Subject: New baitcasting reel for our spring range

Hello,

Our shops keep asking for a round baitcasting reel that is wound with the left hand, for anglers who cast lures of 10 to 30 g for pike and bass. We expect to sell 40,000 a year, and it must leave the factory at 45 euros or less.

It goes on our own rods. Their reel seat is 17 mm across, and its hoods take a foot 60 to 64 mm long and 12 to 16 mm wide. The reel sits in the palm all day, so please keep it under 340 g. Without foot, handle and drag control, the body should pass through a 70 mm ring.

It should hold 150 m of 0.35 mm line and take in at least 50 cm per handle turn when full. The drag must go from nothing to at least 40 N on a full spool, and a 60 N pull with the spool held must do no harm. The handle may not turn back more than 5 degrees. Line should be laid over the whole width between the spool's rims, to within 3 mm in all, and must not get trapped beside the spool.

The thumb that holds the spool must also free it, with a press of at most 8 mm and 15 N, wherever the handle stands. A quarter turn of the handle should make it ready to wind again. Anglers must be able to adjust how strongly the spool is braked in a cast.

The reel will see rain and spray, be rinsed under the tap and be put away wet. The spool must come out without tools. The handle must come off with the 10 mm spanner that we pack with every reel.

Our maker produces small metal goods. Their largest press gives 80 tonnes, and assembly is by hand at benches.

Regards,
Purchasing, fishing tackle

---

**What the line does to the reel**

Two loads govern. The first is a 60 N pull with the spool held, which goes through the axle into the frame. The second is the drag. With the line 1.5 mm below the rim, a full spool has a radius of 17.5 mm, so 40 N is 0.7 N m there. The cast matters too: at an assumed 20 m/s a full spool turns at about 11,000 rpm, so the cast must not drag the handle gears along.

**A cage of sheet and pillars**

A one-piece frame machined from solid would be stiff, but most of the bar would end up as chips, and 45 euros doesn't allow that. I take two stamped brass rings, 60 mm across, 1.2 mm thick and 35 mm apart, staked on three turned stainless pillars. Drawn 1 mm aluminium covers close the sides and save weight over brass.

The foot is 1.5 mm stainless sheet, 60 x 14.5 mm, riveted to a cross plate between the rings. Its tongues lie on the 17 mm seat and are coined from 1.5 to 0.8 mm as wedges for the hoods. Coining about 320 mm² at some 2,000 MPa takes 65 tonnes, which the press can give.

**Spool and axle**

The spool is turned aluminium: 38 mm across, with a 14 mm barrel. Up to the 17.5 mm radius it holds π(17.5² − 7²) x 26.5 mm mean width / 0.35² = 175 m. Its rims run inside the rings with 0.3 mm all round, less than the line's thickness.

The axle stands still, and the spool turns on two bought 4 x 10 x 4 mm ball bearings. With 60 N at the handle-side rim, the axle's handle end takes 39 N. Taken as unsupported over the 27.5 mm to the bearing, the 2.46 mm journal then bends to about 730 MPa. This calls for stainless 420 hardened to 50 HRC.

**Gears that fit the palm**

A 64-tooth gear on a 12-tooth pinion gives 5.33 to 1, and π x 35 mm x 5.33 = 59 cm a turn. At module 0.5 the gear's teeth would reach 35.3 mm from the spool's axis, so a round cover centred on the spool wouldn't pass the 70 mm ring. At module 0.4 they reach 28.2 mm and fit inside the cover.

The small teeth pay for it. The full drag puts 355 N on them, and with a tooth form factor of 0.39, 355 / (5.7 x 0.4 x 0.39) is about 400 MPa. Brass won't bear that, so both gears are hobbed in stainless 420 and hardened.

**Drag and anti-reverse on one shaft**

At the main gear 40 N of line is 3.7 N m. One friction face at a coefficient of 0.2 would need 2,250 N, while four need 560 N. So a laminate washer lies under the gear and three more in a pocket inside it, between steel washers keyed in turn to the shaft and the gear. Three bought disc springs in series squeeze the stack, and the star wheel sets them over two and a half turns. A stop washer lands on a step of the shaft at about 690 N, which gives 4.55 N m.

For the anti-reverse, a ratchet that meets 5 degrees needs 72 teeth, 1 mm apart at a 12 mm radius. A bought roller clutch rated at 5.3 N m grips almost at once, and costs less trouble than such teeth. Its rollers need a very hard track, so the sleeve is 100Cr6 at 60 HRC, hard-chromed against rust.

**Freeing the spool with one thumb**

A button on the side would take the thumb off the spool. I put a bar behind the spool, across the full width between the rings. It pushes a die-cast slider whose ramp lifts a yoke, and the yoke draws the pinion about 2.1 mm. The pinion's dog is 1.5 mm deep in the spool's coupling, so it comes 0.6 mm clear.

The ramp is at 25 degrees. At 20 degrees the climb alone would take 7.4 mm, which leaves too little of the 8 mm for a latch. Here the yoke drops behind the crest within a 7 mm stroke, and the thumb can go back to the spool.

A pawl on the slider then reaches a 12-tooth ratchet on the drive shaft. If it meets a tooth it swings aside, so the bar latches at any handle position. When the handle turns, a tooth swings the pawl against a fixed post, which pries the slider back over the crest.

**Laying the line**

The guide could stand still during a cast, but that needs a second clutch and lets the line run off at a steep angle. I keep it geared to the spool. An acetal idler drives a brass worm with one endless crossing groove, and a swivelling pawl follows it. The guide moves 14/48 x 19/15 x 5.5 = 2.0 mm per spool turn. Its carriage is 7.8 mm wide and has 27.2 mm of room between the rings, of which it uses 26.5. So the spool's rims stand 29 mm apart, their edges still inside the rings. At 32 mm apart they would leave 5.5 mm out of the guide's reach, against the 3 allowed.

**Taming the cast**

Six nylon blocks slide on radial pins and rub on a fixed ring. Their force grows with the square of the speed, so they fade as the cast slows. Each can be parked. A knurled cap presses on the axle's end and adds steady friction.

**Making it at 40,000 a year**

Rings, plates, steel washers and ratchet are stamped, which asks for webs of at least the sheet's thickness. Covers are drawn, with their holes pierced afterwards. Posts and pillars are headed or turned with shoulders, and staked at the bench. The line guide's gears, yoke, bar, thumb rest and brake blocks are moulded, with even walls. Bearings, roller clutch, disc springs, screws, clips and rivets are bought.

**Order of assembly**

The foot is riveted to its cross plate. Pillars, foot, thumb bar and thumb rest are put in the palm ring, and the handle ring closes the cage. The guide, its tube, the worm and its bushes follow, then the palm cover with the idler. Slider, yoke, shaft and drag are stacked on the mechanism plate under the handle cover, and star and handle go on outside. The spool goes in, and three captive thumb nuts hold the handle side on.

**Check against the request**

- **Seat:** met as drawn; 60 x 14.5 mm on a 17 mm seat. The length is at the hoods' lower limit, so its tolerance must run upward only.
- **Mass:** met, at about 300 g of the 340 allowed.
- **Body:** met, with the handle on the left; the thumb bar reaches furthest, 31.4 mm from the spool's axis against 35.
- **Line and retrieve:** met; 175 m and 59 cm, against 150 and 50.
- **Drag:** from nothing, with the star backed off, to 4.55 / 5.33 / 0.0175 = 49 N on paper; the friction coefficient is to be tested. Above 0.23 the drag would pass the roller clutch's rating, and there is no second anti-reverse behind it. That rating is for a stiff steel housing; for this 1.2 mm brass wall the maker must give one, or the housing must be stiffened. A slipping clutch throws the handle back at the fingers, so the drive shaft must also get a backstop, a ratchet and pawl that catch it if the clutch slips. That is missed: the release ratchet's teeth face the other way, so a second set of teeth, its pawl and the room for them under the cover are still to be worked out. The model below has neither this nor the axle's radius, the narrower line guide and the closer gap and fits of the spool asked for further down, and all of these hold up the release. The discs have only 0.11 mm left before they are flat, so the stack is gauged at assembly.
- **60 N pull:** not shown. The axle's 730 MPa is under the yield of about 1,350 at 50 HRC, but its step beside the bearing is drawn sharp, which can double the stress. It needs a radius and a new sum; covers, frame and foot are to be tested.
- **Back play:** 2.6 degrees from the sleeve's flats plus the clutch's take-up, about 3 in all; to be tested.
- **Laying the line:** missed. The guide travels 26.5 mm, but its legs stand 2.1 mm apart, and at each end the line leans on the inner one. It covers 26.5 − 1.75 + 0.35 = 25.1 of the 29 mm between the rims, which leaves 3.9 mm, and all of the 24.6 mm at the barrel. The gap between the legs must shrink to 1.2 mm or less, or the rims move closer.
- **Trapped line:** missed. Centred, the spool leaves 0.3 mm, but the plays of axle, covers and plate can shift its handle-side rim by 0.07 at rest, which opens one side to 0.37. Under full pull the spool may shift an estimated 0.19 mm, which opens the far side to 0.49 mm, so a slack turn could enter. The gap must come down to 0.15 mm, which keeps the far side within 0.3 however far the spool shifts. The shift must stay below 0.15 too, or the rims rub, so axle and pinion need a closer fit that is still to be worked out, and the rings truer bores; to be tested at full drag.
- **Thumb press:** 7 mm, met; about 12 N is an estimate to be tested, as is latching when the pawl comes down on a tooth.
- **Winding again:** up to 30 degrees to the next tooth, about 10 to trip and up to 34 until the pinion's dog drives, 74 in all; to be tested.
- **Cast braking:** adjustable in two ways; its strength with lures of 10 to 30 g is to be tested.
- **Wet use:** to be tested. The covers aren't sealed, and the sleeve relies on its chrome.
- **Tools:** met for the spool, by its thumb nuts, and for the handle, by its 10 mm nut. A nylon patch, fused into the nut's thread by a coater, locks it, as a separate lock would need a screwdriver. The clip on the post is the 1.9 size: at 4.8 mm across it passes through the arm's hole, 5.15 mm at its narrowest, where the 2.3 size would have to come off before the arm. How often the nut can be undone before the patch wears out on the shaft's flatted thread is to be tested.
- **Cost:** not shown; it must be costed against the 45 euros before release. Sheet rings and covers, moulded gears for the line guide and only two ball bearings serve it.

design.py (build123d, millimetres) builds the pieces and their assembly, and ends with product, the parts list, where each made piece names the folder of its shop programs. Part 1 of 2:

FILE: design.py
"""Round baitcasting reel, left-hand wind: pillar cage, star drag, thumb-bar free spool, levelwind."""
from math import acos, cos, degrees, hypot, pi, radians, sin, sqrt, tan

from build123d import *

# x runs along the spool toward the handle. In a piece, Z is that way, X is rearward and Y is up.
# Endings: X, U and V are places along, behind and above the spool's axis; D diameter, R radius, T thickness, W width, L length, H height, AF across flats, Z teeth.
AXIS_Z = 33.1
UP = (Align.CENTER, Align.CENTER, Align.MIN)
BEAD_H = 0.4  # height of a staked bead
RIVET_H = 0.6  # height of a riveted head

# Cage
HALF = 17.5  # half the room between the rings
RING_D, RING_T, RING_BORE = 60, 1.2, 38.6  # 0.3 round the spool's rims: more than a fish moves them, and less than the line is thick
RING_X = HALF + RING_T
LIP_R, LIP_H, LIP_FRONT = 21.8, 1.5, 18.6  # the lip that shrouds the spool's rim
PILLAR_R, PILLAR_ANGLES = 24.5, (123, 224, 320)
PILLAR_D, PILLAR_SEAT, PILLAR_END, STUD_D, STUD_FROM, STUD_X = 5, 4.5, 4, 2.5, 24.2, 30.4
PILOT_D, PILOT_L = 3, 0.9  # ends of the pillars and yoke posts that centre the covers
SCREW_D, SCREW_L, TAP_D, TAP_L, DRILL_L = 2, 4, 1.6, 4.6, 5.8  # the covers' screws, and their holes in those ends
TRACK_W, TRACK_FLOOR, TRACK_L = 1.5, 0.9, 32  # groove for the guide's tip
CROSS_W, CROSS_T, CROSS_V, TAB_W, TAB_U, TAB_PLAY, TAB_HEAD = 22, 2.5, -26, 5, 6, 0.2, 0.8  # cross plate
FOOT_T, SEAT_R, FOOT_W, FOOT_TIP_W = 1.5, 8.5, 14.5, 11.2  # both tongues lie on a 17 mm reel seat from root to tip
FOOT_RIDGE = ((13, 2), (17.5, -1.5), (30, -2.2))  # distance from the middle, height of the ridge: the tongues thin to wedges for the seat's hoods
RIVET_D, RIVET_X, RIVET_U = 2.5, 3.2, 6
REST_TURN, REST_R, REST_WALL, REST_BASE, REST_FRONT = 15, 29, 1.5, 23.4, -12.4  # thumb rest
REST_REAR = ((16, -HALF), (9.5, -7), (5.5, 4), (4, HALF))
SCOOP_R, SCOOP_AT = 38, (9.7, 63.4, -2)
LUG_W, LUG_H = 7.6, 1.8  # lugs of the thumb rest in the rings
SIDE_PLAY = 0.1
BAR_U, BAR_V, BAR_R, BAR_END_R, BAR_WALL = 23, 4, 8, 3, 1.6  # thumb bar
CHEEK = ((-0.9, 9), (-0.9, -12), (0.2, -12), (3.1, -7), (3.1, 9))  # it covers the slot in the ring on both sides
TONGUE_L, TONGUE_T, TONGUE_V, PIN_W, STROKE = 12, 2, 3, 3, 7

# Covers
COVER_D, COVER_R = 59.4, 3
COVER_T, PLATE_T, RIM_GAP = 1, 1, 0.1
PLATE_X = RING_X + PLATE_T
COVER_X = 31
BOSS_H, BOSS_RADII = 1.5, (11, 8.5)  # raised boss of the handle cover
BOSS_X = COVER_X + BOSS_H
DOME_EDGE, DOME_X = 27.8, 34.5  # palm cover
SCREW_X, DIMPLE_R, DIMPLE_SLOPE = 28.4, 2.2, 30  # seats of its three screws
BADGE_D, BADGE_U, BADGE_T, FACET = 13, -18.5, 0.3, 0.4  # medallion, on a flat of the dome
CUP_X, CUP_HEAD = 34.1, 1.3  # axle cup
CUP_SEAT, CUP_D, CUP_END = 7, 6.2, 26.5
BAND_W, BAND_T, BAND_ARC, BAND_X = 4.3, 0.2, 359.5, (-25.3, 22.7)
NUT_D, NUT_H, NUT_NECK, FLUTES, FLUTE_DEPTH = 6.7, 6.5, (5.6, 1.5), 24, 0.35
STEM_D, STEM_L, STEM_FLARE, STEM_MOUTH = 4, 5.3, 5.2, (2.8, 0.9)  # flared inside the cover, the stem keeps the nut captive

# Spool
SPOOL_D, SPOOL_HALF, FLANGE_X, RIM_T, CORE_D, CORE_HALF, DISH_X, DISH_R = 38, 18.2, 14.5, 0.8, 14, 12.3, 14.6, 15  # its rims run inside the rings, and are 29 apart: the line guide covers 26.5
BEARING_ID, BEARING_OD, BEARING_W, BEARINGS_X = 4, 10, 4, (5.6, -10.6)  # slip fits: axle and bearings draw out behind the spool gear
PEG_D, PEG_R, PEG_L, HUB_L = 1.6, 6.8, 1.2, DISH_X + BEARINGS_X[1]  # spool gear
COLLAR_SEAT, COLLAR_FACE, COLLAR_BORE = (4.2, 3), (5.8, 0.8), 3.2  # thrust collar in its end
AXLE_D, AXLE_PALM_D, AXLE_MIDDLE_D, AXLE_FROM, AXLE_STEP, AXLE_TO, AXLE_SLIP = 2.5, 3, 5, -31, -12, 39, 0.01
RUN = 0.04  # running play, taken off the shaft
COUPLING_D, COUPLING_X, COUPLING_L, COUPLING_RECESS = 10.5, 9.7, 5.9, (8, 0.5)
DOG_AF, DOG_SLOT, DOG_DEPTH, LEAD_IN, LEAD_IN_DEPTH = 4, 4.2, 1.6, 30, 1.2  # the dog drops in 30 degrees before it drives
CARRIER_D, CARRIER_X, CARRIER_L, BRAKE_X, BRAKE_PINS, BRAKE_PIN_D = 12.4, 13.6, 4, 16.6, 6, 1.2  # centrifugal brake; the hub leaves 0.5 for the gate on a parked block's inner end
CATCH_R, CATCH, KEEPER_R, KEEPER = 7.5, (1.5, 0.4), 9.4, (1.8, 0.5)  # a block is parked behind the pin's catch, and kept on by its head
BLOCK_D, BLOCK_L, BLOCK_R, BLOCK_LAND, BLOCK_MOUTH = 3.4, 2.4, 8.1, (1.4, 0.8), 2
DRUM_R, DRUM_T, DRUM_H, DRUM_FLANGE_D = 10.8, 0.6, 3.4, 35.4
DRUM_PLAY = 0.2  # the plate alone places the posts; the brake ring goes over their tails with this play, and is riveted under them

# Drive and drag: 5.33 to 1. With the star on its stop, 690 N on four faces at a friction of 0.2 hold 4.6 N m, or 50 N of line on a full spool
MODULE, GEAR_Z, PINION_Z, SHIFT, BACKLASH = 0.4, 64, 12, 0.4, 0.03
DRIVE_U = -MODULE * (GEAR_Z + PINION_Z) / 2
POST_D, POST_COLLAR, POST_HEAD = 3, (6, 0.5), 4.5
SHAFT_X = PLATE_X + POST_COLLAR[1]
SHAFT_D, SHAFT_FLANGE, SHAFT_BORE, SHAFT_END, FINE = 8, (11, 0.7), 3.05, 55.6, 0.5
SHAFT_AF, STOP_AF, HANDLE_AF = 6.6, 5.9, 5  # flats for the drag washers, the stop washer and the 8 x 5 handle seat
RATCHET_X = SHAFT_X + SHAFT_FLANGE[1]
RATCHET_R, RATCHET_ROOT, RATCHET_T, RATCHET_Z, RATCHET_HOOK, RATCHET_TURN = 12, 9.9, 1.2, 12, 6, 2
FRICTION_T, KEYED_T, EARED_T, WASHER_D, WASHER_BORE, FRICTION_BORE = 0.5, 0.8, 0.6, 19.6, 8.3, 13.4
GEAR_X = RATCHET_X + RATCHET_T + FRICTION_T
GEAR_W, GEAR_FLOOR, POCKET_D, NOTCH_D, GEAR_BORE, GEAR_HUB_D, GEAR_HUB_H = 5.7, 1.2, 20, 2.5, 11.5, 13, 0.3
GEAR_HUB_L = GEAR_FLOOR + GEAR_HUB_H
STACK_X = [GEAR_X + GEAR_FLOOR + k * FRICTION_T + metal for k, metal in enumerate((0, KEYED_T, KEYED_T + EARED_T))]
DISC_D, DISC_T, DISC_H = 16, 0.7, 1.07  # 1.15 high when free: three in series take the drag from nothing to full in two and a half turns
SLEEVE_X = STACK_X[2] + FRICTION_T + KEYED_T + DISC_H
CLUTCH_ID, CLUTCH_OD, CLUTCH_L, CLUTCH_X = 10, 14, 12, SLEEVE_X + 0.25  # drawn-cup roller clutch HF1012
PLATING = 0.01  # on its sleeve
HOUSING_D, HOUSING_SEAT, HOUSING_FLANGE, NOSE_D, NOSE_X, BEARING_LIP = 16.4, 17, (18, 1), 15.6, 39.5, 0.8  # the lip is the shaft's outer bearing
DISC_X = CLUTCH_X + CLUTCH_L + BEARING_LIP + 0.5
STOP_X, STOP_D, STOP_T, STAR_TRAVEL = DISC_X + 2 * DISC_H, 10, 0.5, 1  # the stop washer lands on a step of the flats before the discs are flat
PINION_X, HEAD_D, DOG_L, HEAD_L, NECK_D, TAIL_L = 14.1, 6, 1.7, 4.7, 4, 5.5  # its head runs in the pinion bush, its tail in the tension bush
JOURNAL_X, EYELET_D, EYELET_FLANGE, EYELET_MOUTH = 15.9, 8, (9.5, 0.6), 7  # pinion bush
BUSH_FLANGE, BUSH_SEAT, BUSH_X, ORING_X, BUSH_BORE_X, BUSH_RECESS = (10.5, 0.6), 8.6, 38.5, 34.7, 37.1, (6.5, 0.8)  # spool tension
CAP_D, CAP_X, CAP_TOP, CAP_MOUTH, PAD_D, PAD_BORE, PAD_T, SHIM_T = 11, 33.6, 1.2, (8.7, 2.2), 7.3, 4.3, 1.5, 0.5
CAP_LEAD_L, CAP_LEAD_ANGLE = 0.7, 20  # the cap's lead-in for the O-ring
CAP_DEPTH = AXLE_TO + SHIM_T - 0.1 + PAD_T - CAP_X
CLIP_GROOVE, CLIP_D, CLIP_T = 1.9, 4.8, 0.5  # DIN 6799; the handle arm passes over it

# Free spool
SLIDER_T, SLIDER_W = 1.1, 7.4
YOKE_U, YOKE_V, YOKE_POST_D, YOKE_TAIL = 8.5, 12, 3.6, 2.5
YOKE_X, YOKE_T, YOKE_BUSH, FORK_W, FORK_U, HUB_R, WINDOW = PLATE_X + SLIDER_T, 1.7, (5.4, 4.3), 7.6, -1.2, 3.3, (-3.5, 8)
SPRING_D, SPRING_WIRE, SPRING_PRELOAD = 6.4, 0.4, 5.8
RAMP_W, RAMP_V, RAMP_END, RAMP_H, RAMP_ANGLE, LATCH_ANGLE, CREST_R = 4, 0.2, 7.5, 2.7, 25, 33, 1  # lifts the yoke 2.55; its rod latches 0.35 lower, behind the crest
# The trip pawl's finger enters the ratchet once the bar has latched, and swings aside if a tooth is there.
# When the handle turns, a tooth swings it forward, so that its tail pries on a post and lifts the slider over the crest.
TRIP_U, TRIP_V, TRIP_PIVOT, FINGER_L, FINGER_W, FINGER_ANGLE, TRIP_TAIL, TRIP_W, TRIP_T = -7.3, 23.8, 3, 9.5, 4.6, 25, 8.8, 3.6, 1
TRIP_X, TRIP_SEAT, TRIP_PLAY = RATCHET_X + RATCHET_T - TRIP_T, 4.6, 0.15  # the pawl lies on a seat, with this play round and along its pivot
SHOULDER_X = TRIP_X + TRIP_T + TRIP_PLAY  # a washer is staked down on the pivot's shoulder, so that the pawl stays free
PIVOT_WASHER_D, PIVOT_WASHER_BORE, PIVOT_WASHER_T = 4, 1.7, 0.3  # ISO 7089 M1.6
LINK_W, DIP_U, DIP_L, DIP_W, DIP_T = 3.4, 2, 5, 5, 0.7  # the slider's arm dips under the trip spring's hook, and is wider there
TRIP_POST_D, TRIP_POST_TAIL, TRIP_POSTS = 2.5, 1.8, ((0, 13.4), (14.3, 5.5))  # one for the pawl's tail, one for the return spring
HOOK_D, HOOK_X, HOOK_W, HOOK_PEGS = 1.6, 22.6, 0.8, ((11.6, TRIP_V), (TRIP_POSTS[1][0], -14.3))  # where the two extension springs are hooked
TRIP_SPRING_D, TRIP_WIRE, TRIP_SPRING_X, RETURN_D, RETURN_WIRE = 2, 0.2, 22, 3, 0.3
TRIP_SPRING_U = (TRIP_U + TRIP_TAIL + TRIP_W / 2, HOOK_PEGS[0][0] - HOOK_D / 2)
RETURN_V = (HOOK_PEGS[1][1] + HOOK_D / 2, TRIP_POSTS[1][1] - TRIP_POST_D / 2)

# Handle
STAR_X, STAR_T, STAR_R, STAR_TIP_D, STAR_NECK, STAR_ROOT_R, STAR_ARMS, STAR_TURN = 45.1, 2.5, 20.3, 7, 4, 8, 5, 24
SKIRT_D, SKIRT_L = 17.6, 4.4
STAR_HUB_X, STAR_SEAT = STOP_X + STOP_T, 11
ARM_X, ARM_T, ARM_R, ARM_W, ARM_NECK, EYE_D, ARM_TURN = 48.8, 2.5, 38.5, 14, 7, 10.5, 38
WAVE_X, WAVE_T = STAR_X + STAR_T + BEAD_H, 0.15  # wave washer
ARM_TAPER = 12  # from here the arm narrows to its ends
HEX_AF, HEX_H, DOME_NUT_D, DOME_NUT_H, DOME_NUT_DEPTH = 10, 2.5, 9.6, 7.2, 6.4
PIN_TAIL, PIN_FLANGE, PIN_ROOT, PIN_D, PIN_L, PIN_SCREW_D = 4, (7.5, 0.8), (5, 14), 4, 29.8, 2.5
CORE_FROM, CORE_L, CORE_OD = 0.8, 32, 7
PADDLE_ROWS = ((CORE_FROM, 11, 10.5), (1.5, 14, 12.5), (4, 16, 14), (12, 18, 15), (22, 19, 15), (28.5, 18, 14.5), (31.2, 14.5, 12), (CORE_L, 10, 9))  # height, width, thickness
WAIST, WAIST_AT, WAIST_R = 9.6, 18.5, 50
DIMPLES, DIMPLE_BALL, DIMPLE_DEPTH = ((0, 12), (-3.5, 21), (3.5, 21)), 4, 0.55
PADDLE_TURNS = (-89, -41)

# Levelwind
LEVEL_M, SPOOL_Z, IDLER_Z, SMALL_Z, WORM_Z, LEVEL_SHIFT, LEVEL_PLAY = 0.5, 14, 48, 19, 15, 0.25, 0.08
IDLER_U = -LEVEL_M * (SPOOL_Z + IDLER_Z) / 2
WORM_U = IDLER_U - LEVEL_M * (SMALL_Z + WORM_Z) / 2
WORM_GEAR_X, WORM_GEAR_W, IDLER_X, IDLER_W, IDLER_SEAT_X = 19.5, 3, 23, 2, 31
WORM_D, WORM_ROOT, WORM_HALF, LEAD, TURNS, GROOVE_W, JOURNAL_D, JOURNAL_AF = 5, 3, 15.3, 5.5, 5, 1, 3, 2.4
HELIX_END, SWING = LEAD * (TURNS - 0.5) / 2, LEAD / (2 * pi)  # at each end the two helices meet in half a sine wave, over half a turn
GUIDE_REACH = HELIX_END + SWING
PAWL_LAG = 78  # degrees of the worm from the pawl to the next crossing
WORM_TURN = -90 - PAWL_LAG
GUARD_D, GUARD_T, GUARD_GAP = 7.4, 0.6, 3.6
BUSH_L, BUSH_STEP, BUSH_PLAY, BUSH_GRIP = RING_X - WORM_HALF - 0.1, 1.2, 0.1, 0.08  # bushes of the worm
CARRIAGE_X = LEAD * (TURNS / 2 - 1 - PAWL_LAG / 360)
BALL_R, CARRIAGE_W, CARRIAGE_T, NECK_TOP, TOP_D, SPIGOT_D, SPIGOT_END = 6.2, 7.8, 9.2, 7.2, 6, 5, 11.4
PAWL_D, PAWL_TOP, PAWL_END, BLADE_T, BLADE_R, BLADE_TIP, BLADE_HOLLOW, BLADE_TURN = 3.2, 2.6, 13, 0.75, 4.3, 1.2, 1.75, 21
PAWL_CAP_D, PAWL_CAP_FROM, PAWL_CAP_TO, RELIEF = 6.8, 5.4, 14.3, 1
PAWL_CAP_DEPTH = PAWL_END - PAWL_CAP_FROM + 0.05
WIRE_D, WIRE_SPAN, WIRE_FOOT, WIRE_KNEE, WIRE_BEND_R = 1.1, 3.2, 4.8, 11.5, 8  # line guide


def polar(r, angle):
    return r * cos(radians(angle)), r * sin(radians(angle))


PILLARS = [polar(PILLAR_R, a) for a in PILLAR_ANGLES]
YOKE_POSTS = [(YOKE_U, YOKE_V), (YOKE_U, -YOKE_V)]
GUIDE_WAY = Vector(*PILLARS[0]) - Vector(WORM_U, WIRE_KNEE)
GUIDE_LEAN = GUIDE_WAY.get_angle(Vector(0, 1))
DOME_R = ((COVER_D / 2) ** 2 + (DOME_X - DOME_EDGE) ** 2) / (2 * (DOME_X - DOME_EDGE))
BADGE_TILT = 90 - degrees(acos(BADGE_U / DOME_R))
FACET_AT = Pos(0, 0, RING_X + DOME_R - DOME_X) * Rot(0, 180 - BADGE_TILT, 0) * Pos(0, 0, DOME_R - FACET)


def revolved(points, mode=Mode.ADD):
    """Revolves (radius, z) or (radius, z, corner radius) points about Z."""
    with BuildSketch(Plane.XZ) as section:
        Polygon(*[p[:2] for p in points], align=None)
        for p in points:
            if len(p) > 2:
                fillet(section.vertices().sort_by_distance((*p[:2], 0))[0], p[2])
    return revolve(section.sketch, Axis.Z, mode=mode)


def stepped(steps, z=0, mode=Mode.ADD):
    """Revolves (diameter, length) steps upward from z."""
    points = [(0, z)]
    for d, length in steps:
        points += [(d / 2, z), (d / 2, z := z + length)]
    return revolved([*points, (0, z)], mode)


def end_edge(part, end):
    return part.edges().group_by(Axis.Z)[end].sort_by(SortBy.LENGTH)[-1]


def flatted(d, across):
    with BuildSketch() as shape:
        Circle(d / 2)
        Rectangle(d, across, mode=Mode.INTERSECT)
    return shape.sketch


def toothed(module, teeth, shift, play):
    """Involute outline, 20 degrees, with a tooth on +X."""
    base, root, tip = module * teeth / 2 * cos(radians(20)), module * (teeth / 2 - 1.25 + shift), module * (teeth / 2 + 1 + shift)
    involute = lambda a: tan(a) - a
    half = lambda r: degrees((pi / 2 + 2 * shift * tan(radians(20)) - play / module) / teeth + involute(radians(20)) - involute(acos(min(1, base / r))))
    flank = [max(base, root), (max(base, root) + tip) / 2, tip]
    with BuildSketch() as wheel:
        with BuildLine():
            for k in range(teeth):
                at = lambda r, side, step=0: polar(r, (k + step) * 360 / teeth + side * half(r))
                for side in (-1, 1):
                    ThreePointArc(*[at(r, side) for r in flank])
                    if base > root:
                        Line(at(root, side), at(base, side))
                Line(at(tip, -1), at(tip, 1))
                Line(at(root, 1), at(root, -1, 1))
        make_face()
    return wheel.sketch


def tube(outer, inner, length):
    with BuildPart() as ring:
        Cylinder(outer / 2, length, align=UP)
        Hole(inner / 2)
    return ring.part


def blanked(outline, thickness):
    with BuildPart() as sheet:
        extrude(outline, thickness)
    return sheet.part


# ---- Cage

def ring_form(inset):
    """All that lies outside the ring's face, inset deep in the sheet. The lip stops short of the levelwind."""
    back = inset * tan(radians(22.5))
    with BuildPart() as form:
        for z, less in ((inset, back), (inset - LIP_H, back + LIP_H)):
            with BuildSketch(Plane.XY.offset(z)):
                Circle(LIP_R - less)
                split(bisect_by=Plane.YZ.offset(less - LIP_FRONT))
        loft()
        stepped([(RING_D + 20, 10)], inset)
    return form.part


def bush_outline(less):
    with BuildSketch() as outline:
        Circle((GUARD_D - less) / 2 - GUARD_T)
        Rectangle(GUARD_GAP - 0.4 - less, GUARD_D, align=(Align.CENTER, Align.MAX))
        Circle((GUARD_D - less) / 2, mode=Mode.INTERSECT)
    return outline.sketch


def bar_slot():
    with BuildSketch() as slot:
        with Locations((BAR_U + TONGUE_T / 2, TONGUE_V - STROKE / 2)):
            RectangleRounded(TONGUE_T + 0.3, TONGUE_L + STROKE, 0.1)
    return slot.sketch


def ring_holes(bush_step=0):
    with BuildSketch() as holes:
        Circle(RING_BORE / 2)
        with Locations(*PILLARS):
            Circle(PILLAR_SEAT / 2)
        with Locations((WORM_U, 0)):
            add(bush_outline(bush_step))
        with Locations(Rot(0, 0, REST_TURN) * Pos(0, REST_BASE + LUG_H / 2)):
            Rectangle(LUG_W + 0.3, LUG_H + 0.2)
        with Locations((-TAB_U, CROSS_V + CROSS_T / 2), (TAB_U, CROSS_V + CROSS_T / 2)):
            Rectangle(TAB_W + TAB_PLAY, CROSS_T + TAB_PLAY)
        add(bar_slot())
    return holes.sketch


def make_handle_ring(bush_step=0):
    with BuildPart() as ring:
        add(ring_form(0))
        add(ring_form(RING_T), mode=Mode.SUBTRACT)
        Cylinder(RING_D / 2, 10, mode=Mode.INTERSECT)
        extrude(ring_holes(bush_step), 5, both=True, mode=Mode.SUBTRACT)
    return ring.part


def make_palm_ring():
    return mirror(make_handle_ring(BUSH_STEP), Plane.XY)


def make_pillar():
    bead, end = (PILLAR_D, BEAD_H), COVER_T - SCREW_X - PILOT_L
    with BuildPart() as pillar:
        stepped([(PILOT_D - RUN, PILOT_L), (PILLAR_END, SCREW_X - COVER_T - RING_X - BEAD_H), bead, (PILLAR_SEAT, RING_T), (PILLAR_D, 2 * HALF), (PILLAR_SEAT, RING_T),
                 bead, (PILLAR_END, STUD_FROM - RING_X - BEAD_H), (STUD_D, STUD_X - STUD_FROM)], end)
        chamfer(end_edge(pillar, -1), 0.35)
        stepped([(SCREW_D, TAP_L), (TAP_D, DRILL_L - TAP_L)], end, Mode.SUBTRACT)
    return pillar.part

def make_guide_pillar():
    with BuildPart() as pillar:
        add(make_pillar())
        with BuildSketch(Plane.YZ.offset(TRACK_FLOOR)):
            SlotOverall(TRACK_L, TRACK_W, rotation=90)
        extrude(amount=PILLAR_D, mode=Mode.SUBTRACT)
    return pillar.part


def cross_outline(tab_l):
    with BuildSketch() as outline:
        RectangleRounded(2 * HALF, CROSS_W, 1)
        with GridLocations(0, 2 * TAB_U, 1, 2):
            Rectangle(2 * (HALF + tab_l), TAB_W)
        with GridLocations(2 * RIVET_X, 2 * RIVET_U, 2, 2):
            Circle(RIVET_D / 2 + 0.05, mode=Mode.SUBTRACT)
    return outline.sketch


def make_cross_plate():
    with BuildPart() as plate:  # its tabs are staked, and fill their slots
        extrude(cross_outline(RING_T), CROSS_T)
        for x, length, more in ((HALF, RING_T, TAB_PLAY), (RING_X, BEAD_H, TAB_HEAD)):
            with Locations((0, 0, CROSS_T / 2)):
                with GridLocations(2 * x + length, 2 * TAB_U, 2, 2):
                    Box(length, TAB_W + more, CROSS_T + more)
    return plate.part

def foot_form(inset):
    """The room under the foot's upper face, inset deep in the sheet; flat on top for the rivets. The tongues slope on top, and are straight underneath."""
    middle, (step, root), (tip, height) = FOOT_RIDGE
    slope = 0 if inset else (height - root) / (tip - step)
    ridge = [middle, (step, root), (tip + 5, root + slope * (tip + 5 - step))]
    with BuildPart() as form:
        for y, z in [(-y, z) for y, z in ridge[::-1]] + ridge:
            with BuildSketch(Plane.XZ.offset(-y)):
                with Locations(Pos(0, z - SEAT_R - FOOT_T) * Rot(0, 0, -90)):
                    Circle(SEAT_R + FOOT_T - inset)
        loft(ruled=True)
        split(bisect_by=Plane.XY.offset(-inset), keep=Keep.BOTTOM)
    return form.part


def foot_outline():
    (_, _), (step, _), (tip, _) = FOOT_RIDGE
    side = [(FOOT_TIP_W / 2, -tip), (FOOT_W / 2, -step), (FOOT_W / 2, step), (FOOT_TIP_W / 2, tip)]
    with BuildSketch() as outline:
        Polygon(*side, *[(-x, -y) for x, y in side], align=None)
        fillet(outline.vertices().filter_by(lambda v: abs(v.Y) > step + 1), 2.5)
        with GridLocations(2 * RIVET_X, 2 * RIVET_U, 2, 2):
            Circle(RIVET_D / 2 + 0.05, mode=Mode.SUBTRACT)
    return outline.sketch


def make_foot():
    with BuildPart() as foot:
        add(foot_form(0))
        add(foot_form(FOOT_T), mode=Mode.SUBTRACT)
        extrude(foot_outline(), -SEAT_R, mode=Mode.INTERSECT)
    return foot.part


def rest_form(inset):
    with BuildPart() as form:
        Cylinder(REST_R - inset, 2 * RING_D)
        with Locations(SCOOP_AT):
            Sphere(SCOOP_R + inset, mode=Mode.SUBTRACT)
        if inset:
            with BuildSketch(Plane.XZ.offset(-REST_R)):
                Rectangle(2 * RING_D, 2 * (HALF - SIDE_PLAY - inset - 0.2))
            extrude(amount=REST_R, taper=-1, mode=Mode.INTERSECT)
    return form.part


def make_thumb_rest():
    half = HALF - SIDE_PLAY
    with BuildPart() as rest:
        with BuildSketch(Plane.XZ.offset(-REST_BASE)):
            Rectangle(RING_D, 2 * half)
        extrude(amount=REST_BASE - REST_R - 1, taper=1)
        with BuildSketch(Plane.XZ.offset(-REST_BASE)):
            with BuildLine():
                Spline(*REST_REAR)
                Polyline(REST_REAR[-1], (REST_FRONT, HALF), (REST_FRONT, -HALF), REST_REAR[0])
            make_face()
        extrude(amount=-10, mode=Mode.INTERSECT)
        add(rest_form(0), mode=Mode.INTERSECT)
        fillet(rest.faces().sort_by(Axis.X)[0].edges().sort_by(Axis.Y)[-1], 1.2)
        add(rest_form(REST_WALL), mode=Mode.SUBTRACT)
        with Locations(polar(PILLAR_R, PILLAR_ANGLES[0] - REST_TURN)):
            Cylinder(PILLAR_D / 2, RING_D, mode=Mode.SUBTRACT)
        for side in (1, -1):
            with Locations((0, REST_BASE + LUG_H / 2, side * (HALF + 0.3))):
                Box(LUG_W, LUG_H, RING_T + 0.4)
    return rest.part


def bar_form(inset):
    half = HALF - SIDE_PLAY - inset
    with BuildPart() as form:
        with BuildSketch(Plane.YZ.shift_origin((0, BAR_V, 0))):
            with BuildLine():
                ThreePointArc((BAR_END_R - inset, -half), (BAR_R - inset, 0), (BAR_END_R - inset, half))
                Polyline((BAR_END_R - inset, half), (0, half), (0, -half), (BAR_END_R - inset, -half))
            make_face()
        revolve(axis=Axis((0, BAR_V, 0), (0, 0, -1)), revolution_arc=180)
    return form.part


def make_thumb_bar():
    inside = HALF - SIDE_PLAY - BAR_WALL
    with BuildPart() as bar:
        for side in (1, -1):
            with BuildSketch(Plane.XY.offset(side * inside)):
                Polygon(*CHEEK, align=None)
            extrude(amount=side * BAR_WALL)
            with BuildSketch(Plane.XY.offset(side * inside)):
                with Locations((TONGUE_T / 2, TONGUE_V)):
                    Rectangle(TONGUE_T, TONGUE_L)
            extrude(amount=side * (BAR_WALL + RING_T))
        with BuildSketch(Plane.XY.offset(inside)):  # the pin that drives the slider
            Rectangle(TONGUE_T, PIN_W, align=(Align.MIN, Align.CENTER))
        extrude(amount=YOKE_X + 1 - inside)
        chamfer(bar.faces().sort_by(Axis.Z)[-1].edges().filter_by(Axis.X), 1)
        add(bar_form(0))
        add(bar_form(BAR_WALL), mode=Mode.SUBTRACT)
    return bar.part


# ---- Covers

def palm_form(inset):
    """The room inside the palm cover's outer face, inset deep in the sheet."""
    r, ball, slope = COVER_D / 2 - inset, DOME_R - inset, tan(radians(DIMPLE_SLOPE))
    centre = RING_X + DOME_R - DOME_X
    with BuildPart() as form:
        with BuildSketch(Plane.XZ) as section:
            with BuildLine():
                edge = (r, centre - sqrt(ball**2 - r**2))
                Polyline((0, centre - ball), (0, 0), (r, 0), edge)
                RadiusArc(edge, (0, centre - ball), ball)
            make_face()
            fillet(section.vertices().sort_by_distance((*edge, 0))[0], COVER_R - inset)
        revolve(axis=Axis.Z)
        split(bisect_by=Plane.XY.offset(RING_X - CUP_X + inset))
        split(bisect_by=Plane(FACET_AT).offset(-inset), keep=Keep.BOTTOM)
        for at, x in [*[(p, SCREW_X) for p in PILLARS], ((IDLER_U, 0), IDLER_SEAT_X)]:
            floor = DIMPLE_R + inset * slope
            with Locations((*at, RING_X - x + inset)):
                Cone(floor + 6 * slope, floor, 6, align=(Align.CENTER, Align.CENTER, Align.MAX), mode=Mode.SUBTRACT)
    return form.part


def palm_holes():
    with BuildSketch() as holes:
        Circle(CUP_SEAT / 2)
        with Locations(*PILLARS):
            Circle(PILOT_D / 2)
        with Locations((IDLER_U, 0)):
            Circle(YOKE_TAIL / 2)
    return holes.sketch


def make_palm_cover():
    with BuildPart() as cover:
        add(palm_form(0))
        add(palm_form(COVER_T), mode=Mode.SUBTRACT)
        extrude(palm_holes(), -DOME_X, mode=Mode.SUBTRACT)
        split(bisect_by=Plane.XY.offset(-RIM_GAP), keep=Keep.BOTTOM)
    return cover.part


def cover_form(inset):
    """The room inside the handle cover's outer face, inset deep in the sheet."""
    top, back = COVER_X - RING_X - inset, inset * tan(radians(22.5))
    (big, small), span = BOSS_RADII, -DRIVE_U
    lean = degrees(acos((big - small) / span))
    with BuildPart() as form:
        revolved([(0, 0), (COVER_D / 2 - inset, 0), (COVER_D / 2 - inset, top, COVER_R - inset), (0, top)])
        for z, less in ((top, back), (top + BOSS_H, back + BOSS_H)):
            with BuildSketch(Plane.XY.offset(z)):
                with BuildLine():
                    front = CenterArc((DRIVE_U, 0), big - less, lean, 360 - 2 * lean)
                    rear = CenterArc((0, 0), small - less, -lean, 2 * lean)
                    Line(front @ 1, rear @ 0)
                    Line(rear @ 1, front @ 0)
                make_face()
        loft()
    return form.part


def cover_holes():
    with BuildSketch() as holes:
        Circle(BUSH_SEAT / 2)
        with Locations((DRIVE_U, 0)):
            Circle(HOUSING_SEAT / 2)
        with Locations(*PILLARS):
            Circle(STEM_D / 2 + 0.1)
        with Locations(*YOKE_POSTS):
            Circle(PILOT_D / 2)
    return holes.sketch


def make_handle_cover():
    with BuildPart() as cover:  # its rim goes over the mechanism plate and stands on the ring
        add(cover_form(0))
        add(cover_form(COVER_T), mode=Mode.SUBTRACT)
        extrude(cover_holes(), BOSS_X, mode=Mode.SUBTRACT)
        split(bisect_by=Plane.XY.offset(RIM_GAP / 2))
    return cover.part


def make_rim_band():
    with BuildPart() as band:
        with BuildSketch(Plane.XZ):
            with Locations((COVER_D / 2 + 0.02, 0)):
                Rectangle(BAND_T, BAND_W, align=Align.MIN)
        revolve(axis=Axis.Z, revolution_arc=BAND_ARC)
    return band.part


def make_medallion():
    with BuildPart() as disc:
        Cylinder(BADGE_D / 2, BADGE_T, align=UP)
    return disc.part


def make_axle_cup():
    with BuildPart() as cup:
        stepped([(BADGE_D, CUP_HEAD), (CUP_SEAT, COVER_T), (CUP_SEAT + 0.8, BEAD_H), (CUP_D, CUP_X - CUP_END - COVER_T - BEAD_H)], -CUP_HEAD)
        chamfer(end_edge(cup, 0), 0.4)
        stepped([(AXLE_PALM_D, 6)], CUP_X - CUP_END - 6, Mode.SUBTRACT)
    return cup.part


def nut_blank(d):
    with BuildPart() as blank:
        stepped([(STEM_D, STEM_L), NUT_NECK, (d, NUT_H - NUT_NECK[1])], -STEM_L)
        chamfer(end_edge(blank, -1), 0.5)
    return blank.part


def make_thumb_nut():
    with BuildPart() as nut:
        add(nut_blank(NUT_D))
        with BuildSketch():
            Polygon(*[polar(NUT_D / 2 - 0.01 - k % 2 * FLUTE_DEPTH, k * 180 / FLUTES) for k in range(2 * FLUTES)], align=None)
        extrude(amount=NUT_H, both=True, mode=Mode.INTERSECT)
        stepped([(STEM_FLARE, BEAD_H)], -STEM_L)
        stepped([STEM_MOUTH, (STUD_D, STEM_L - 0.5), (2.05, 1)], -STEM_L, Mode.SUBTRACT)
    return nut.part


# ---- Spool

def make_spool():
    rim = SPOOL_D / 2
    half = [(CORE_D / 2, CORE_HALF, 2), (DISH_R + 1.5, DISH_X - 0.8, 2), (rim, FLANGE_X), (rim, SPOOL_HALF), (rim - RIM_T, SPOOL_HALF), (rim - RIM_T, FLANGE_X + RIM_T),
            (DISH_R, DISH_X), (BEARING_OD / 2, DISH_X)]
    with BuildPart() as spool:
        revolved(half + [(p[0], -p[1], *p[2:]) for p in half[::-1]])
        stepped([(COUPLING_D, CARRIER_X - COUPLING_X), (CARRIER_D + 0.4, DISH_X - CARRIER_X)], COUPLING_X, Mode.SUBTRACT)
        with Locations((0, 0, -DISH_X)):
            with PolarLocations(PEG_R, 2):
                Cylinder(PEG_D / 2, PEG_L + 0.1, align=UP, mode=Mode.SUBTRACT)
    return spool.part


def make_axle():
    handle, palm, seat = BEARINGS_X[0], BEARINGS_X[1] + BEARING_W, BEARING_ID - AXLE_SLIP
    with BuildPart() as axle:
        stepped([(AXLE_PALM_D - RUN, AXLE_STEP - AXLE_FROM), (seat, palm - AXLE_STEP), (AXLE_MIDDLE_D, handle - palm), (seat, BEARING_W), (AXLE_D - RUN, AXLE_TO - handle - BEARING_W)], AXLE_FROM)
        chamfer([end_edge(axle, 0), end_edge(axle, -1)], 0.3)
    return axle.part


def make_coupling():
    with BuildPart() as coupling:  # knurled, and ground over the crests, where it is pressed into the spool
        add(tube(COUPLING_D + 0.05, 3, COUPLING_L))
        stepped([COUPLING_RECESS], mode=Mode.SUBTRACT)
        with Locations((0, 0, COUPLING_L)):
            for turn, depth in ((0, DOG_DEPTH), (LEAD_IN, LEAD_IN_DEPTH)):
                Box(2 * COUPLING_D, DOG_SLOT, 2 * depth, rotation=(0, 0, turn), mode=Mode.SUBTRACT)
    return coupling.part


def make_brake_carrier(head=KEEPER):
    with BuildPart() as pin:
        stepped([(BRAKE_PIN_D, CATCH_R), CATCH, (BRAKE_PIN_D, KEEPER_R - CATCH_R - CATCH[1]), head])
        chamfer(pin.edges().filter_by(GeomType.CIRCLE).filter_by(lambda e: abs(2 * e.radius - CATCH[0]) < 0.01), 0.14)
    with BuildPart() as carrier:  # pressed on the knurl of the coupling; the pins' heads are heat-staked
        Cylinder(CARRIER_D / 2, CARRIER_L, align=UP)
        with Locations((0, 0, BRAKE_X - CARRIER_X)):
            with PolarLocations(0, BRAKE_PINS):
                add(Rot(0, 90, 0) * pin.part)
        Hole(COUPLING_D / 2 - 0.02)
    return carrier.part


def make_brake_block():
    with BuildPart() as block:
        Cylinder(BLOCK_D / 2, BLOCK_L, align=UP)
        chamfer(end_edge(block, -1), 0.4)
        stepped([BLOCK_LAND, (BLOCK_MOUTH, BLOCK_L)], mode=Mode.SUBTRACT)
    return block.part


def drum_form(inset):
    """All that lies on the plate's side of the brake ring, inset deep in the sheet."""
    r = DRUM_R + inset
    with BuildPart() as form:
        revolved([(0, 5), (DRUM_FLANGE_D, 5), (DRUM_FLANGE_D, -inset), (r, -inset, 2 * DRUM_T - inset), (r, -DRUM_H - 2 - inset, 1.5 + inset), (0, -DRUM_H - 2 - inset)])
    return form.part


def post_holes(play=0):
    with BuildSketch() as holes:
        with Locations((DRIVE_U, 0)):
            Circle((POST_D + play) / 2)
        with Locations(*YOKE_POSTS):
            Circle((YOKE_TAIL + play) / 2)
        with Locations(*TRIP_POSTS):
            Circle((TRIP_POST_TAIL + play) / 2)
    return holes.sketch


def make_brake_ring():
    with BuildPart() as ring:
        add(drum_form(DRUM_T))
        add(drum_form(0), mode=Mode.SUBTRACT)
        Cylinder(DRUM_FLANGE_D / 2, 2 * DRUM_H, mode=Mode.INTERSECT)
        extrude(post_holes(DRUM_PLAY), -DRUM_T, mode=Mode.SUBTRACT)
    return ring.part


def make_spool_gear():
    face, tip = CUP_END - COLLAR_FACE[1] - DISH_X, IDLER_X - DISH_X - 0.8
    with BuildPart() as gear:  # pushed into the spool, and driven by its pegs
        revolved([(0, -HUB_L), (BEARING_OD / 2 + 0.04, -HUB_L), (BEARING_OD / 2 + 0.04, 0), (PEG_R + 1.4, 0), (PEG_R + 1.4, 1.2), (4.5, 1.2, 0.5), (4.3, tip), (0, tip)])
        with BuildSketch(Plane.XY.offset(tip)):
            add(toothed(LEVEL_M, SPOOL_Z, LEVEL_SHIFT, LEVEL_PLAY))
        extrude(amount=face - tip)
        with PolarLocations(PEG_R, 2):
            Cylinder(PEG_D / 2 - 0.06, PEG_L, align=(Align.CENTER, Align.CENTER, Align.MAX))
        seat = COLLAR_SEAT[0] / 2 - 0.04
        revolved([(0, -HUB_L), (3.8, -HUB_L), (3.7, -1), (2.8, 0), (2.6, tip - 1.5), (seat, tip), (seat, face), (0, face)], Mode.SUBTRACT)
    return gear.part


def make_thrust_collar():
    with BuildPart() as collar:  # brakes on the axle cup when the tension cap is tightened
        stepped([COLLAR_FACE, COLLAR_SEAT])
        Hole(COLLAR_BORE / 2)
    return collar.part


# ---- Drive and drag

def make_mechanism_plate():
    with BuildSketch() as outline:
        Circle(COVER_D / 2 - COVER_T - 0.05)
        with Locations((-TAB_U, CROSS_V), (TAB_U, CROSS_V)):  # notches for the cross plate's tabs
            RectangleRounded(TAB_W + TAB_HEAD + 0.6, 2 * CROSS_T + TAB_HEAD + 0.6, 0.5, mode=Mode.SUBTRACT)
        Circle(EYELET_D / 2, mode=Mode.SUBTRACT)
        with Locations(*PILLARS):
            Circle(PILLAR_D / 2 + 0.05, mode=Mode.SUBTRACT)
        add([post_holes(), bar_slot()], mode=Mode.SUBTRACT)
    return blanked(outline.sketch, PLATE_T)


def make_pinion_bush():
    end = JOURNAL_X - RING_X
    with BuildPart() as bush:
        stepped([(EYELET_D, -end - EYELET_FLANGE[1]), EYELET_FLANGE, (EYELET_D, PLATE_T), (EYELET_D + 0.6, BEAD_H)], end)
        stepped([(HEAD_D, PINION_X + HEAD_L - JOURNAL_X), (EYELET_MOUTH, 2 * PLATE_T)], end, Mode.SUBTRACT)
    return bush.part


def make_drive_post():
    grip = PLATE_T + DRUM_T
    with BuildPart() as post:
        stepped([(POST_HEAD, RIVET_H), (POST_D, grip), POST_COLLAR, (POST_D - RUN, SHAFT_END - SHAFT_X + 0.1), (CLIP_GROOVE, CLIP_T + 0.05), (POST_D - RUN, 0.8)], -grip - RIVET_H)
    return post.part


FLATS = ((SHAFT_FLANGE[1], SHAFT_AF), (STOP_X - STAR_TRAVEL - SHAFT_X, STOP_AF), (ARM_X - SHAFT_X, HANDLE_AF))  # where each begins, across


def make_drive_shaft():
    length, thread = SHAFT_END - SHAFT_X, DISC_X - SHAFT_X
    with BuildPart() as shaft:  # M8 x 0.5 left-hand, so that the star tightens the way the handle winds
        stepped([SHAFT_FLANGE, (SHAFT_D - RUN, thread - SHAFT_FLANGE[1]), (SHAFT_D, length - thread)])
        chamfer(end_edge(shaft, -1), 0.5)
        for z, across in FLATS:
            with Locations((0, across / 2 + 2, z), (0, -across / 2 - 2, z)):
                Box(2 * SHAFT_D, 4, length, align=UP, mode=Mode.SUBTRACT)
        Hole(SHAFT_BORE / 2)
    return shaft.part


def key_hole(play):
    return flatted(SHAFT_D + play, SHAFT_AF + play)


def make_ratchet():
    with BuildSketch() as outline:
        Polygon(*[polar(r, RATCHET_TURN + k * 360 / RATCHET_Z - back) for k in range(RATCHET_Z) for r, back in ((RATCHET_R, 0), (RATCHET_ROOT, RATCHET_HOOK))], align=None)
        for r, corner in ((RATCHET_ROOT, 0.3), (RATCHET_R, 0.2)):
            fillet(outline.vertices().filter_by(lambda v: abs(hypot(v.X, v.Y) - r) < 0.001), corner)
        add(key_hole(0.2), mode=Mode.SUBTRACT)
    return blanked(outline.sketch, RATCHET_T)


def ears(width):
    with BuildSketch() as shape:
        with PolarLocations(0, 2, angular_range=180):
            SlotCenterToCenter(WASHER_D, width)
    return shape.sketch

def make_main_gear():
    with BuildPart() as gear:
        extrude(toothed(MODULE, GEAR_Z, -SHIFT, BACKLASH), GEAR_W)
        with BuildSketch(Plane.XY.offset(GEAR_FLOOR)):
            Circle(POCKET_D / 2)
            add(ears(NOTCH_D))
        extrude(amount=GEAR_W, mode=Mode.SUBTRACT)
        stepped([(GEAR_HUB_D, GEAR_HUB_L)])
        Hole(GEAR_BORE / 2)
    return gear.part


def make_gear_bush():
    with BuildPart() as bush:  # the main gear turns on it while the drag slips
        Cylinder((GEAR_BORE - RUN) / 2, GEAR_HUB_L, align=UP)
        extrude(key_hole(RUN), GEAR_HUB_L, mode=Mode.SUBTRACT)
    return bush.part


def make_friction_washer():  # woven carbon in phenolic resin
    return tube(WASHER_D, FRICTION_BORE, FRICTION_T)


def make_base_friction_washer():  # under the gear
    return tube(WASHER_D, WASHER_BORE, FRICTION_T)


def make_keyed_washer():
    with BuildSketch() as outline:
        Circle(WASHER_D / 2)
        add(key_hole(0.2), mode=Mode.SUBTRACT)
    return blanked(outline.sketch, KEYED_T)


def make_eared_washer():
    with BuildSketch() as outline:
        Circle(WASHER_D / 2)
        add(ears(NOTCH_D - 0.3))
        Circle(WASHER_BORE / 2, mode=Mode.SUBTRACT)
    return blanked(outline.sketch, EARED_T)

def make_stop_washer():
    with BuildSketch() as outline:
        Circle(STOP_D / 2)
        add(flatted(SHAFT_D + 0.2, STOP_AF + 0.1), mode=Mode.SUBTRACT)
    return blanked(outline.sketch, STOP_T)


def make_clutch_sleeve():
    with BuildPart() as sleeve:
        Cylinder(CLUTCH_ID / 2 - PLATING, DISC_X - SLEEVE_X, align=UP)
        chamfer(end_edge(sleeve, -1), 0.3)
        extrude(key_hole(0.1), DISC_X, mode=Mode.SUBTRACT)
    return sleeve.part


def make_clutch_housing():
    under, end = BOSS_X - COVER_T - HOUSING_FLANGE[1] - CLUTCH_X, CLUTCH_X + CLUTCH_L + BEARING_LIP
    with BuildPart() as housing:  # its seat in the cover is knurled
        stepped([(HOUSING_D, under), HOUSING_FLANGE, (HOUSING_SEAT, COVER_T), (HOUSING_SEAT + 0.6, BEAD_H), (HOUSING_D, NOSE_X - BOSS_X - BEAD_H), (NOSE_D, end - NOSE_X)])
        stepped([(CLUTCH_OD - 0.02, CLUTCH_L), (CLUTCH_ID + 0.05, BEARING_LIP)], mode=Mode.SUBTRACT)
    return housing.part


def make_pinion():
    teeth = GEAR_X - PINION_X
    with BuildPart() as pinion:
        stepped([(HEAD_D - RUN, HEAD_L), (NECK_D - RUN, teeth + GEAR_W + TAIL_L - HEAD_L)])
        chamfer(end_edge(pinion, -1), 0.3)
        with GridLocations(0, DOG_AF + 2, 1, 2):
            Box(2 * HEAD_D, 2, 2 * DOG_L, mode=Mode.SUBTRACT)
        with BuildSketch(Plane.XY.offset(teeth)):
            add(toothed(MODULE, PINION_Z, SHIFT, BACKLASH))
        extrude(amount=GEAR_W)
        Hole(AXLE_D / 2 + 0.05)
    return pinion.part


def make_tension_bush():
    groove, inside = ORING_X - 0.7, -COVER_T - BUSH_FLANGE[1]
    with BuildPart() as bush:  # M8 x 0.5 beyond the O-ring's groove
        stepped([BUSH_FLANGE, (BUSH_SEAT, COVER_T), (BUSH_SEAT + 0.6, BEAD_H), (8, groove - BOSS_X - BEAD_H), (7, 1.4), (8, BUSH_X - groove - 1.4)], inside)
        chamfer(end_edge(bush, -1), 0.4)
        stepped([BUSH_RECESS, (NECK_D, BUSH_BORE_X - BOSS_X - inside - BUSH_RECESS[1]), (AXLE_D, BUSH_X - BUSH_BORE_X)], inside, Mode.SUBTRACT)
    return bush.part


def make_tension_cap():
    with BuildPart() as cap:  # knurled outside
        Cylinder(CAP_D / 2, CAP_DEPTH + CAP_TOP, align=UP)
        chamfer(end_edge(cap, -1), 0.7)
        stepped([CAP_MOUTH, (8, CAP_DEPTH - CAP_MOUTH[1] - 1.5 * FINE), (8 - FINE, 1.5 * FINE)], mode=Mode.SUBTRACT)
        Cone(CAP_MOUTH[0] / 2 + CAP_LEAD_L * tan(radians(CAP_LEAD_ANGLE)), CAP_MOUTH[0] / 2, CAP_LEAD_L, align=UP, mode=Mode.SUBTRACT)
    return cap.part


def make_tension_pad():  # presses the shim on the axle's end, 0.1 as drawn
    return tube(PAD_D, PAD_BORE, PAD_T)


def make_tension_shim():
    with BuildPart() as shim:
        Cylinder(PAD_D / 2, SHIM_T, align=UP)
    return shim.part


# ---- Free spool

def make_yoke_post():
    grip, top = PLATE_T + DRUM_T, COVER_X - COVER_T - PLATE_X
    with BuildPart() as post:
        stepped([(1.5 * YOKE_TAIL, RIVET_H), (YOKE_TAIL, grip), (YOKE_POST_D, top), (PILOT_D - RUN, PILOT_L)], -grip - RIVET_H)
        stepped([(TAP_D, DRILL_L - TAP_L), (SCREW_D, TAP_L)], top + PILOT_L - DRILL_L, Mode.SUBTRACT)
    return post.part


def make_trip_post():
    grip = PLATE_T + DRUM_T
    with BuildPart() as post:
        stepped([(1.5 * TRIP_POST_TAIL, RIVET_H), (TRIP_POST_TAIL, grip), (TRIP_POST_D, HOOK_X - HOOK_W / 2 - PLATE_X), (HOOK_D, HOOK_W), (TRIP_POST_D, RIVET_H)], -grip - RIVET_H)
    return post.part


def make_yoke():
    window = RAMP_W + 0.6
    with BuildPart() as yoke:
        with BuildSketch():
            with Locations((YOKE_U, 0)):
                SlotCenterToCenter(2 * YOKE_V, SLIDER_W, rotation=90)
            Polygon((FORK_U, -FORK_W / 2), (YOKE_U, -9), (YOKE_U, 9), (FORK_U, FORK_W / 2), align=None)
            with Locations((YOKE_U, sum(WINDOW) / 2)):
                RectangleRounded(window, WINDOW[1] - WINDOW[0], 0.4, mode=Mode.SUBTRACT)
        extrude(amount=YOKE_T)
        with BuildSketch():  # the hub that presses the pinion's head home
            Circle(HUB_R)
            split(bisect_by=Plane.YZ.offset(FORK_U))
        extrude(amount=PINION_X + HEAD_L + 0.1 - YOKE_X)
        with BuildSketch():
            with Locations((-NECK_D / 2, 0)):
                SlotCenterToCenter(NECK_D, NECK_D + 0.3)
        extrude(amount=2 * YOKE_T, both=True, mode=Mode.SUBTRACT)
        with Locations((YOKE_U, 0, YOKE_T / 2)):  # the rod that rides on the ramp
            Cylinder(YOKE_T / 2, window, rotation=(0, 90, 0))
        with Locations(*YOKE_POSTS):
            Cone(YOKE_BUSH[0] / 2, YOKE_BUSH[0] / 2 - 0.1, YOKE_T + YOKE_BUSH[1], align=UP)
            Hole(YOKE_POST_D / 2 + 0.08)
    return yoke.part


SLIDER_PEGS = [((TRIP_U, TRIP_V), SHOULDER_X + PIVOT_WASHER_T - PLATE_X), *[(p, HOOK_X + HOOK_W / 2 - PLATE_X) for p in HOOK_PEGS]]  # place, height


def make_slider(head=(1.5, BEAD_H)):
    """The heads of its pegs are staked: so many times a peg's diameter, and so high."""
    pin, crest = BAR_U + TONGUE_T / 2, RAMP_V + RAMP_H / tan(radians(RAMP_ANGLE))
    with BuildPart() as slider:
        with BuildSketch() as outline:
            with Locations((YOKE_U, -YOKE_V - 4)):
                Rectangle(SLIDER_W, YOKE_V + 4 + TRIP_V, align=(Align.CENTER, Align.MIN))
            Polygon((YOKE_U, -7), (pin, -3.3), (pin, 3.3), (YOKE_U, 3.3), align=None)
            with Locations((pin, 0)):
                Circle(3.3)
            for start, (end, v) in zip((TRIP_U, YOKE_U), HOOK_PEGS):
                with Locations(((start + end) / 2, v)):
                    SlotCenterToCenter(end - start, LINK_W)
            with Locations((DIP_U, TRIP_V + (DIP_W - LINK_W) / 2)):
                SlotCenterToCenter(DIP_L, DIP_W)
            with Locations(*[(u, v + STROKE / 2) for u, v in YOKE_POSTS]):
                SlotCenterToCenter(STROKE, YOKE_POST_D + 0.25, rotation=90, mode=Mode.SUBTRACT)
            with Locations((pin, 0)):
                RectangleRounded(TONGUE_T + 0.4, PIN_W + 0.25, 0.2, mode=Mode.SUBTRACT)
        extrude(amount=SLIDER_T)
        with BuildSketch(Plane.XZ.offset(-TRIP_V)):
            with Locations((DIP_U, DIP_T + SLIDER_T / 2)):
                RectangleRounded(DIP_L, SLIDER_T, 0.3)
        extrude(amount=DIP_W, both=True, mode=Mode.SUBTRACT)
        with BuildSketch(Plane((YOKE_U, 0, SLIDER_T), x_dir=(0, 1, 0), z_dir=(1, 0, 0))) as ramp:
            Polygon((RAMP_V, 0), (RAMP_END + 0.1, 0), (RAMP_END, RAMP_H - (RAMP_END - crest) * tan(radians(LATCH_ANGLE))), (crest, RAMP_H), align=None)
            fillet(ramp.vertices().sort_by(Axis.Y)[-1], CREST_R)
        extrude(amount=RAMP_W / 2, both=True)
        with Locations((TRIP_U, TRIP_V)):
            Cylinder(TRIP_SEAT / 2, TRIP_X - PLATE_X, align=UP)
            Cylinder(TRIP_PIVOT / 2, SHOULDER_X - PLATE_X, align=UP)
        for place, height in SLIDER_PEGS:
            with Locations(place):
                Cylinder(HOOK_D / 2, height, align=UP)
            with Locations((*place, height)):
                Cylinder(head[0] * HOOK_D / 2, head[1], align=UP)
    return slider.part


def make_trip_pawl():
    half, hub = FINGER_W / 2, TRIP_PIVOT / 2 + 1.3
    with BuildSketch() as outline:
        Polygon((0, -FINGER_L), (half, 0), (-half, 0), (-half, half / tan(radians(FINGER_ANGLE)) - FINGER_L), align=None)
        fillet(outline.vertices().sort_by(Axis.Y)[0], 0.2)
        with Locations((TRIP_TAIL / 2, 0)):
            SlotCenterToCenter(TRIP_TAIL, TRIP_W)
        fillet(outline.vertices().sort_by_distance((half, -TRIP_W / 2, 0))[0], 1)
        Circle(hub)
        fillet(outline.vertices().filter_by(lambda v: abs(hypot(v.X, v.Y) - hub) < 0.001), 1)
        Circle((TRIP_PIVOT + TRIP_PLAY) / 2, mode=Mode.SUBTRACT)
        with Locations((TRIP_TAIL, 0)):
            Circle(0.6, mode=Mode.SUBTRACT)
    return blanked(outline.sketch, TRIP_T)


def make_trip_spring():  # in line with the pawl's tail, it centres the finger
    return tube(TRIP_SPRING_D, TRIP_SPRING_D - 2 * TRIP_WIRE, TRIP_SPRING_U[1] - TRIP_SPRING_U[0])


def make_return_spring():
    return tube(RETURN_D, RETURN_D - 2 * RETURN_WIRE, RETURN_V[1] - RETURN_V[0])


def make_yoke_spring():
    return tube(SPRING_D, SPRING_D - 2 * SPRING_WIRE, COVER_X - COVER_T - YOKE_X - YOKE_T)


# ---- Handle

def make_star():
    with BuildSketch() as outline:
        with PolarLocations(STAR_R / 2, STAR_ARMS):
            Rectangle(STAR_R, STAR_NECK)
        fillet(outline.vertices().filter_by(lambda v: hypot(v.X, v.Y) < STAR_R / 2), STAR_ROOT_R)
        with PolarLocations(STAR_R, STAR_ARMS):
            Circle(STAR_TIP_D / 2)
        fillet(outline.vertices().filter_by(lambda v: STAR_R - 4 < hypot(v.X, v.Y) < STAR_R), 2)
        Circle(STAR_SEAT / 2, mode=Mode.SUBTRACT)
    return blanked(outline.sketch, STAR_T)


def make_star_hub():
    floor = STOP_X + 0.1 - STAR_X
    with BuildPart() as hub:  # M8 x 0.5 left-hand; its seat in the star is knurled, and its skirt covers two disc springs
        stepped([(SKIRT_D, SKIRT_L), (STAR_SEAT, STAR_T), (STAR_SEAT + 0.8, BEAD_H)], -SKIRT_L)
        stepped([(DISC_D + 0.2, SKIRT_L + floor), (STOP_D + 0.2, STOP_T - 0.1), (SHAFT_D, ARM_X - STAR_HUB_X)], -SKIRT_L, Mode.SUBTRACT)
    return hub.part


def make_handle_arm():
    side = [(-ARM_R, ARM_NECK / 2 - 0.5), (-ARM_TAPER, ARM_W / 2 - 0.5), (0, ARM_W / 2), (ARM_TAPER, ARM_W / 2 - 0.5), (ARM_R, ARM_NECK / 2 - 0.5)]
    with BuildSketch() as outline:
        Polygon(*side, *[(-x, -y) for x, y in side], align=None)
        with GridLocations(2 * ARM_R, 0, 2, 1):
            Circle(EYE_D / 2)
        fillet(outline.vertices().filter_by(lambda v: abs(v.X) < ARM_R / 2), 30)
        fillet(outline.vertices().filter_by(lambda v: ARM_R / 2 < abs(v.X) < ARM_R), 3)
        add(flatted(SHAFT_D + 0.2, HANDLE_AF + 0.15), mode=Mode.SUBTRACT)
        with GridLocations(2 * ARM_R, 0, 2, 1):
            Circle(PIN_TAIL / 2, mode=Mode.SUBTRACT)
    return blanked(outline.sketch, ARM_T)
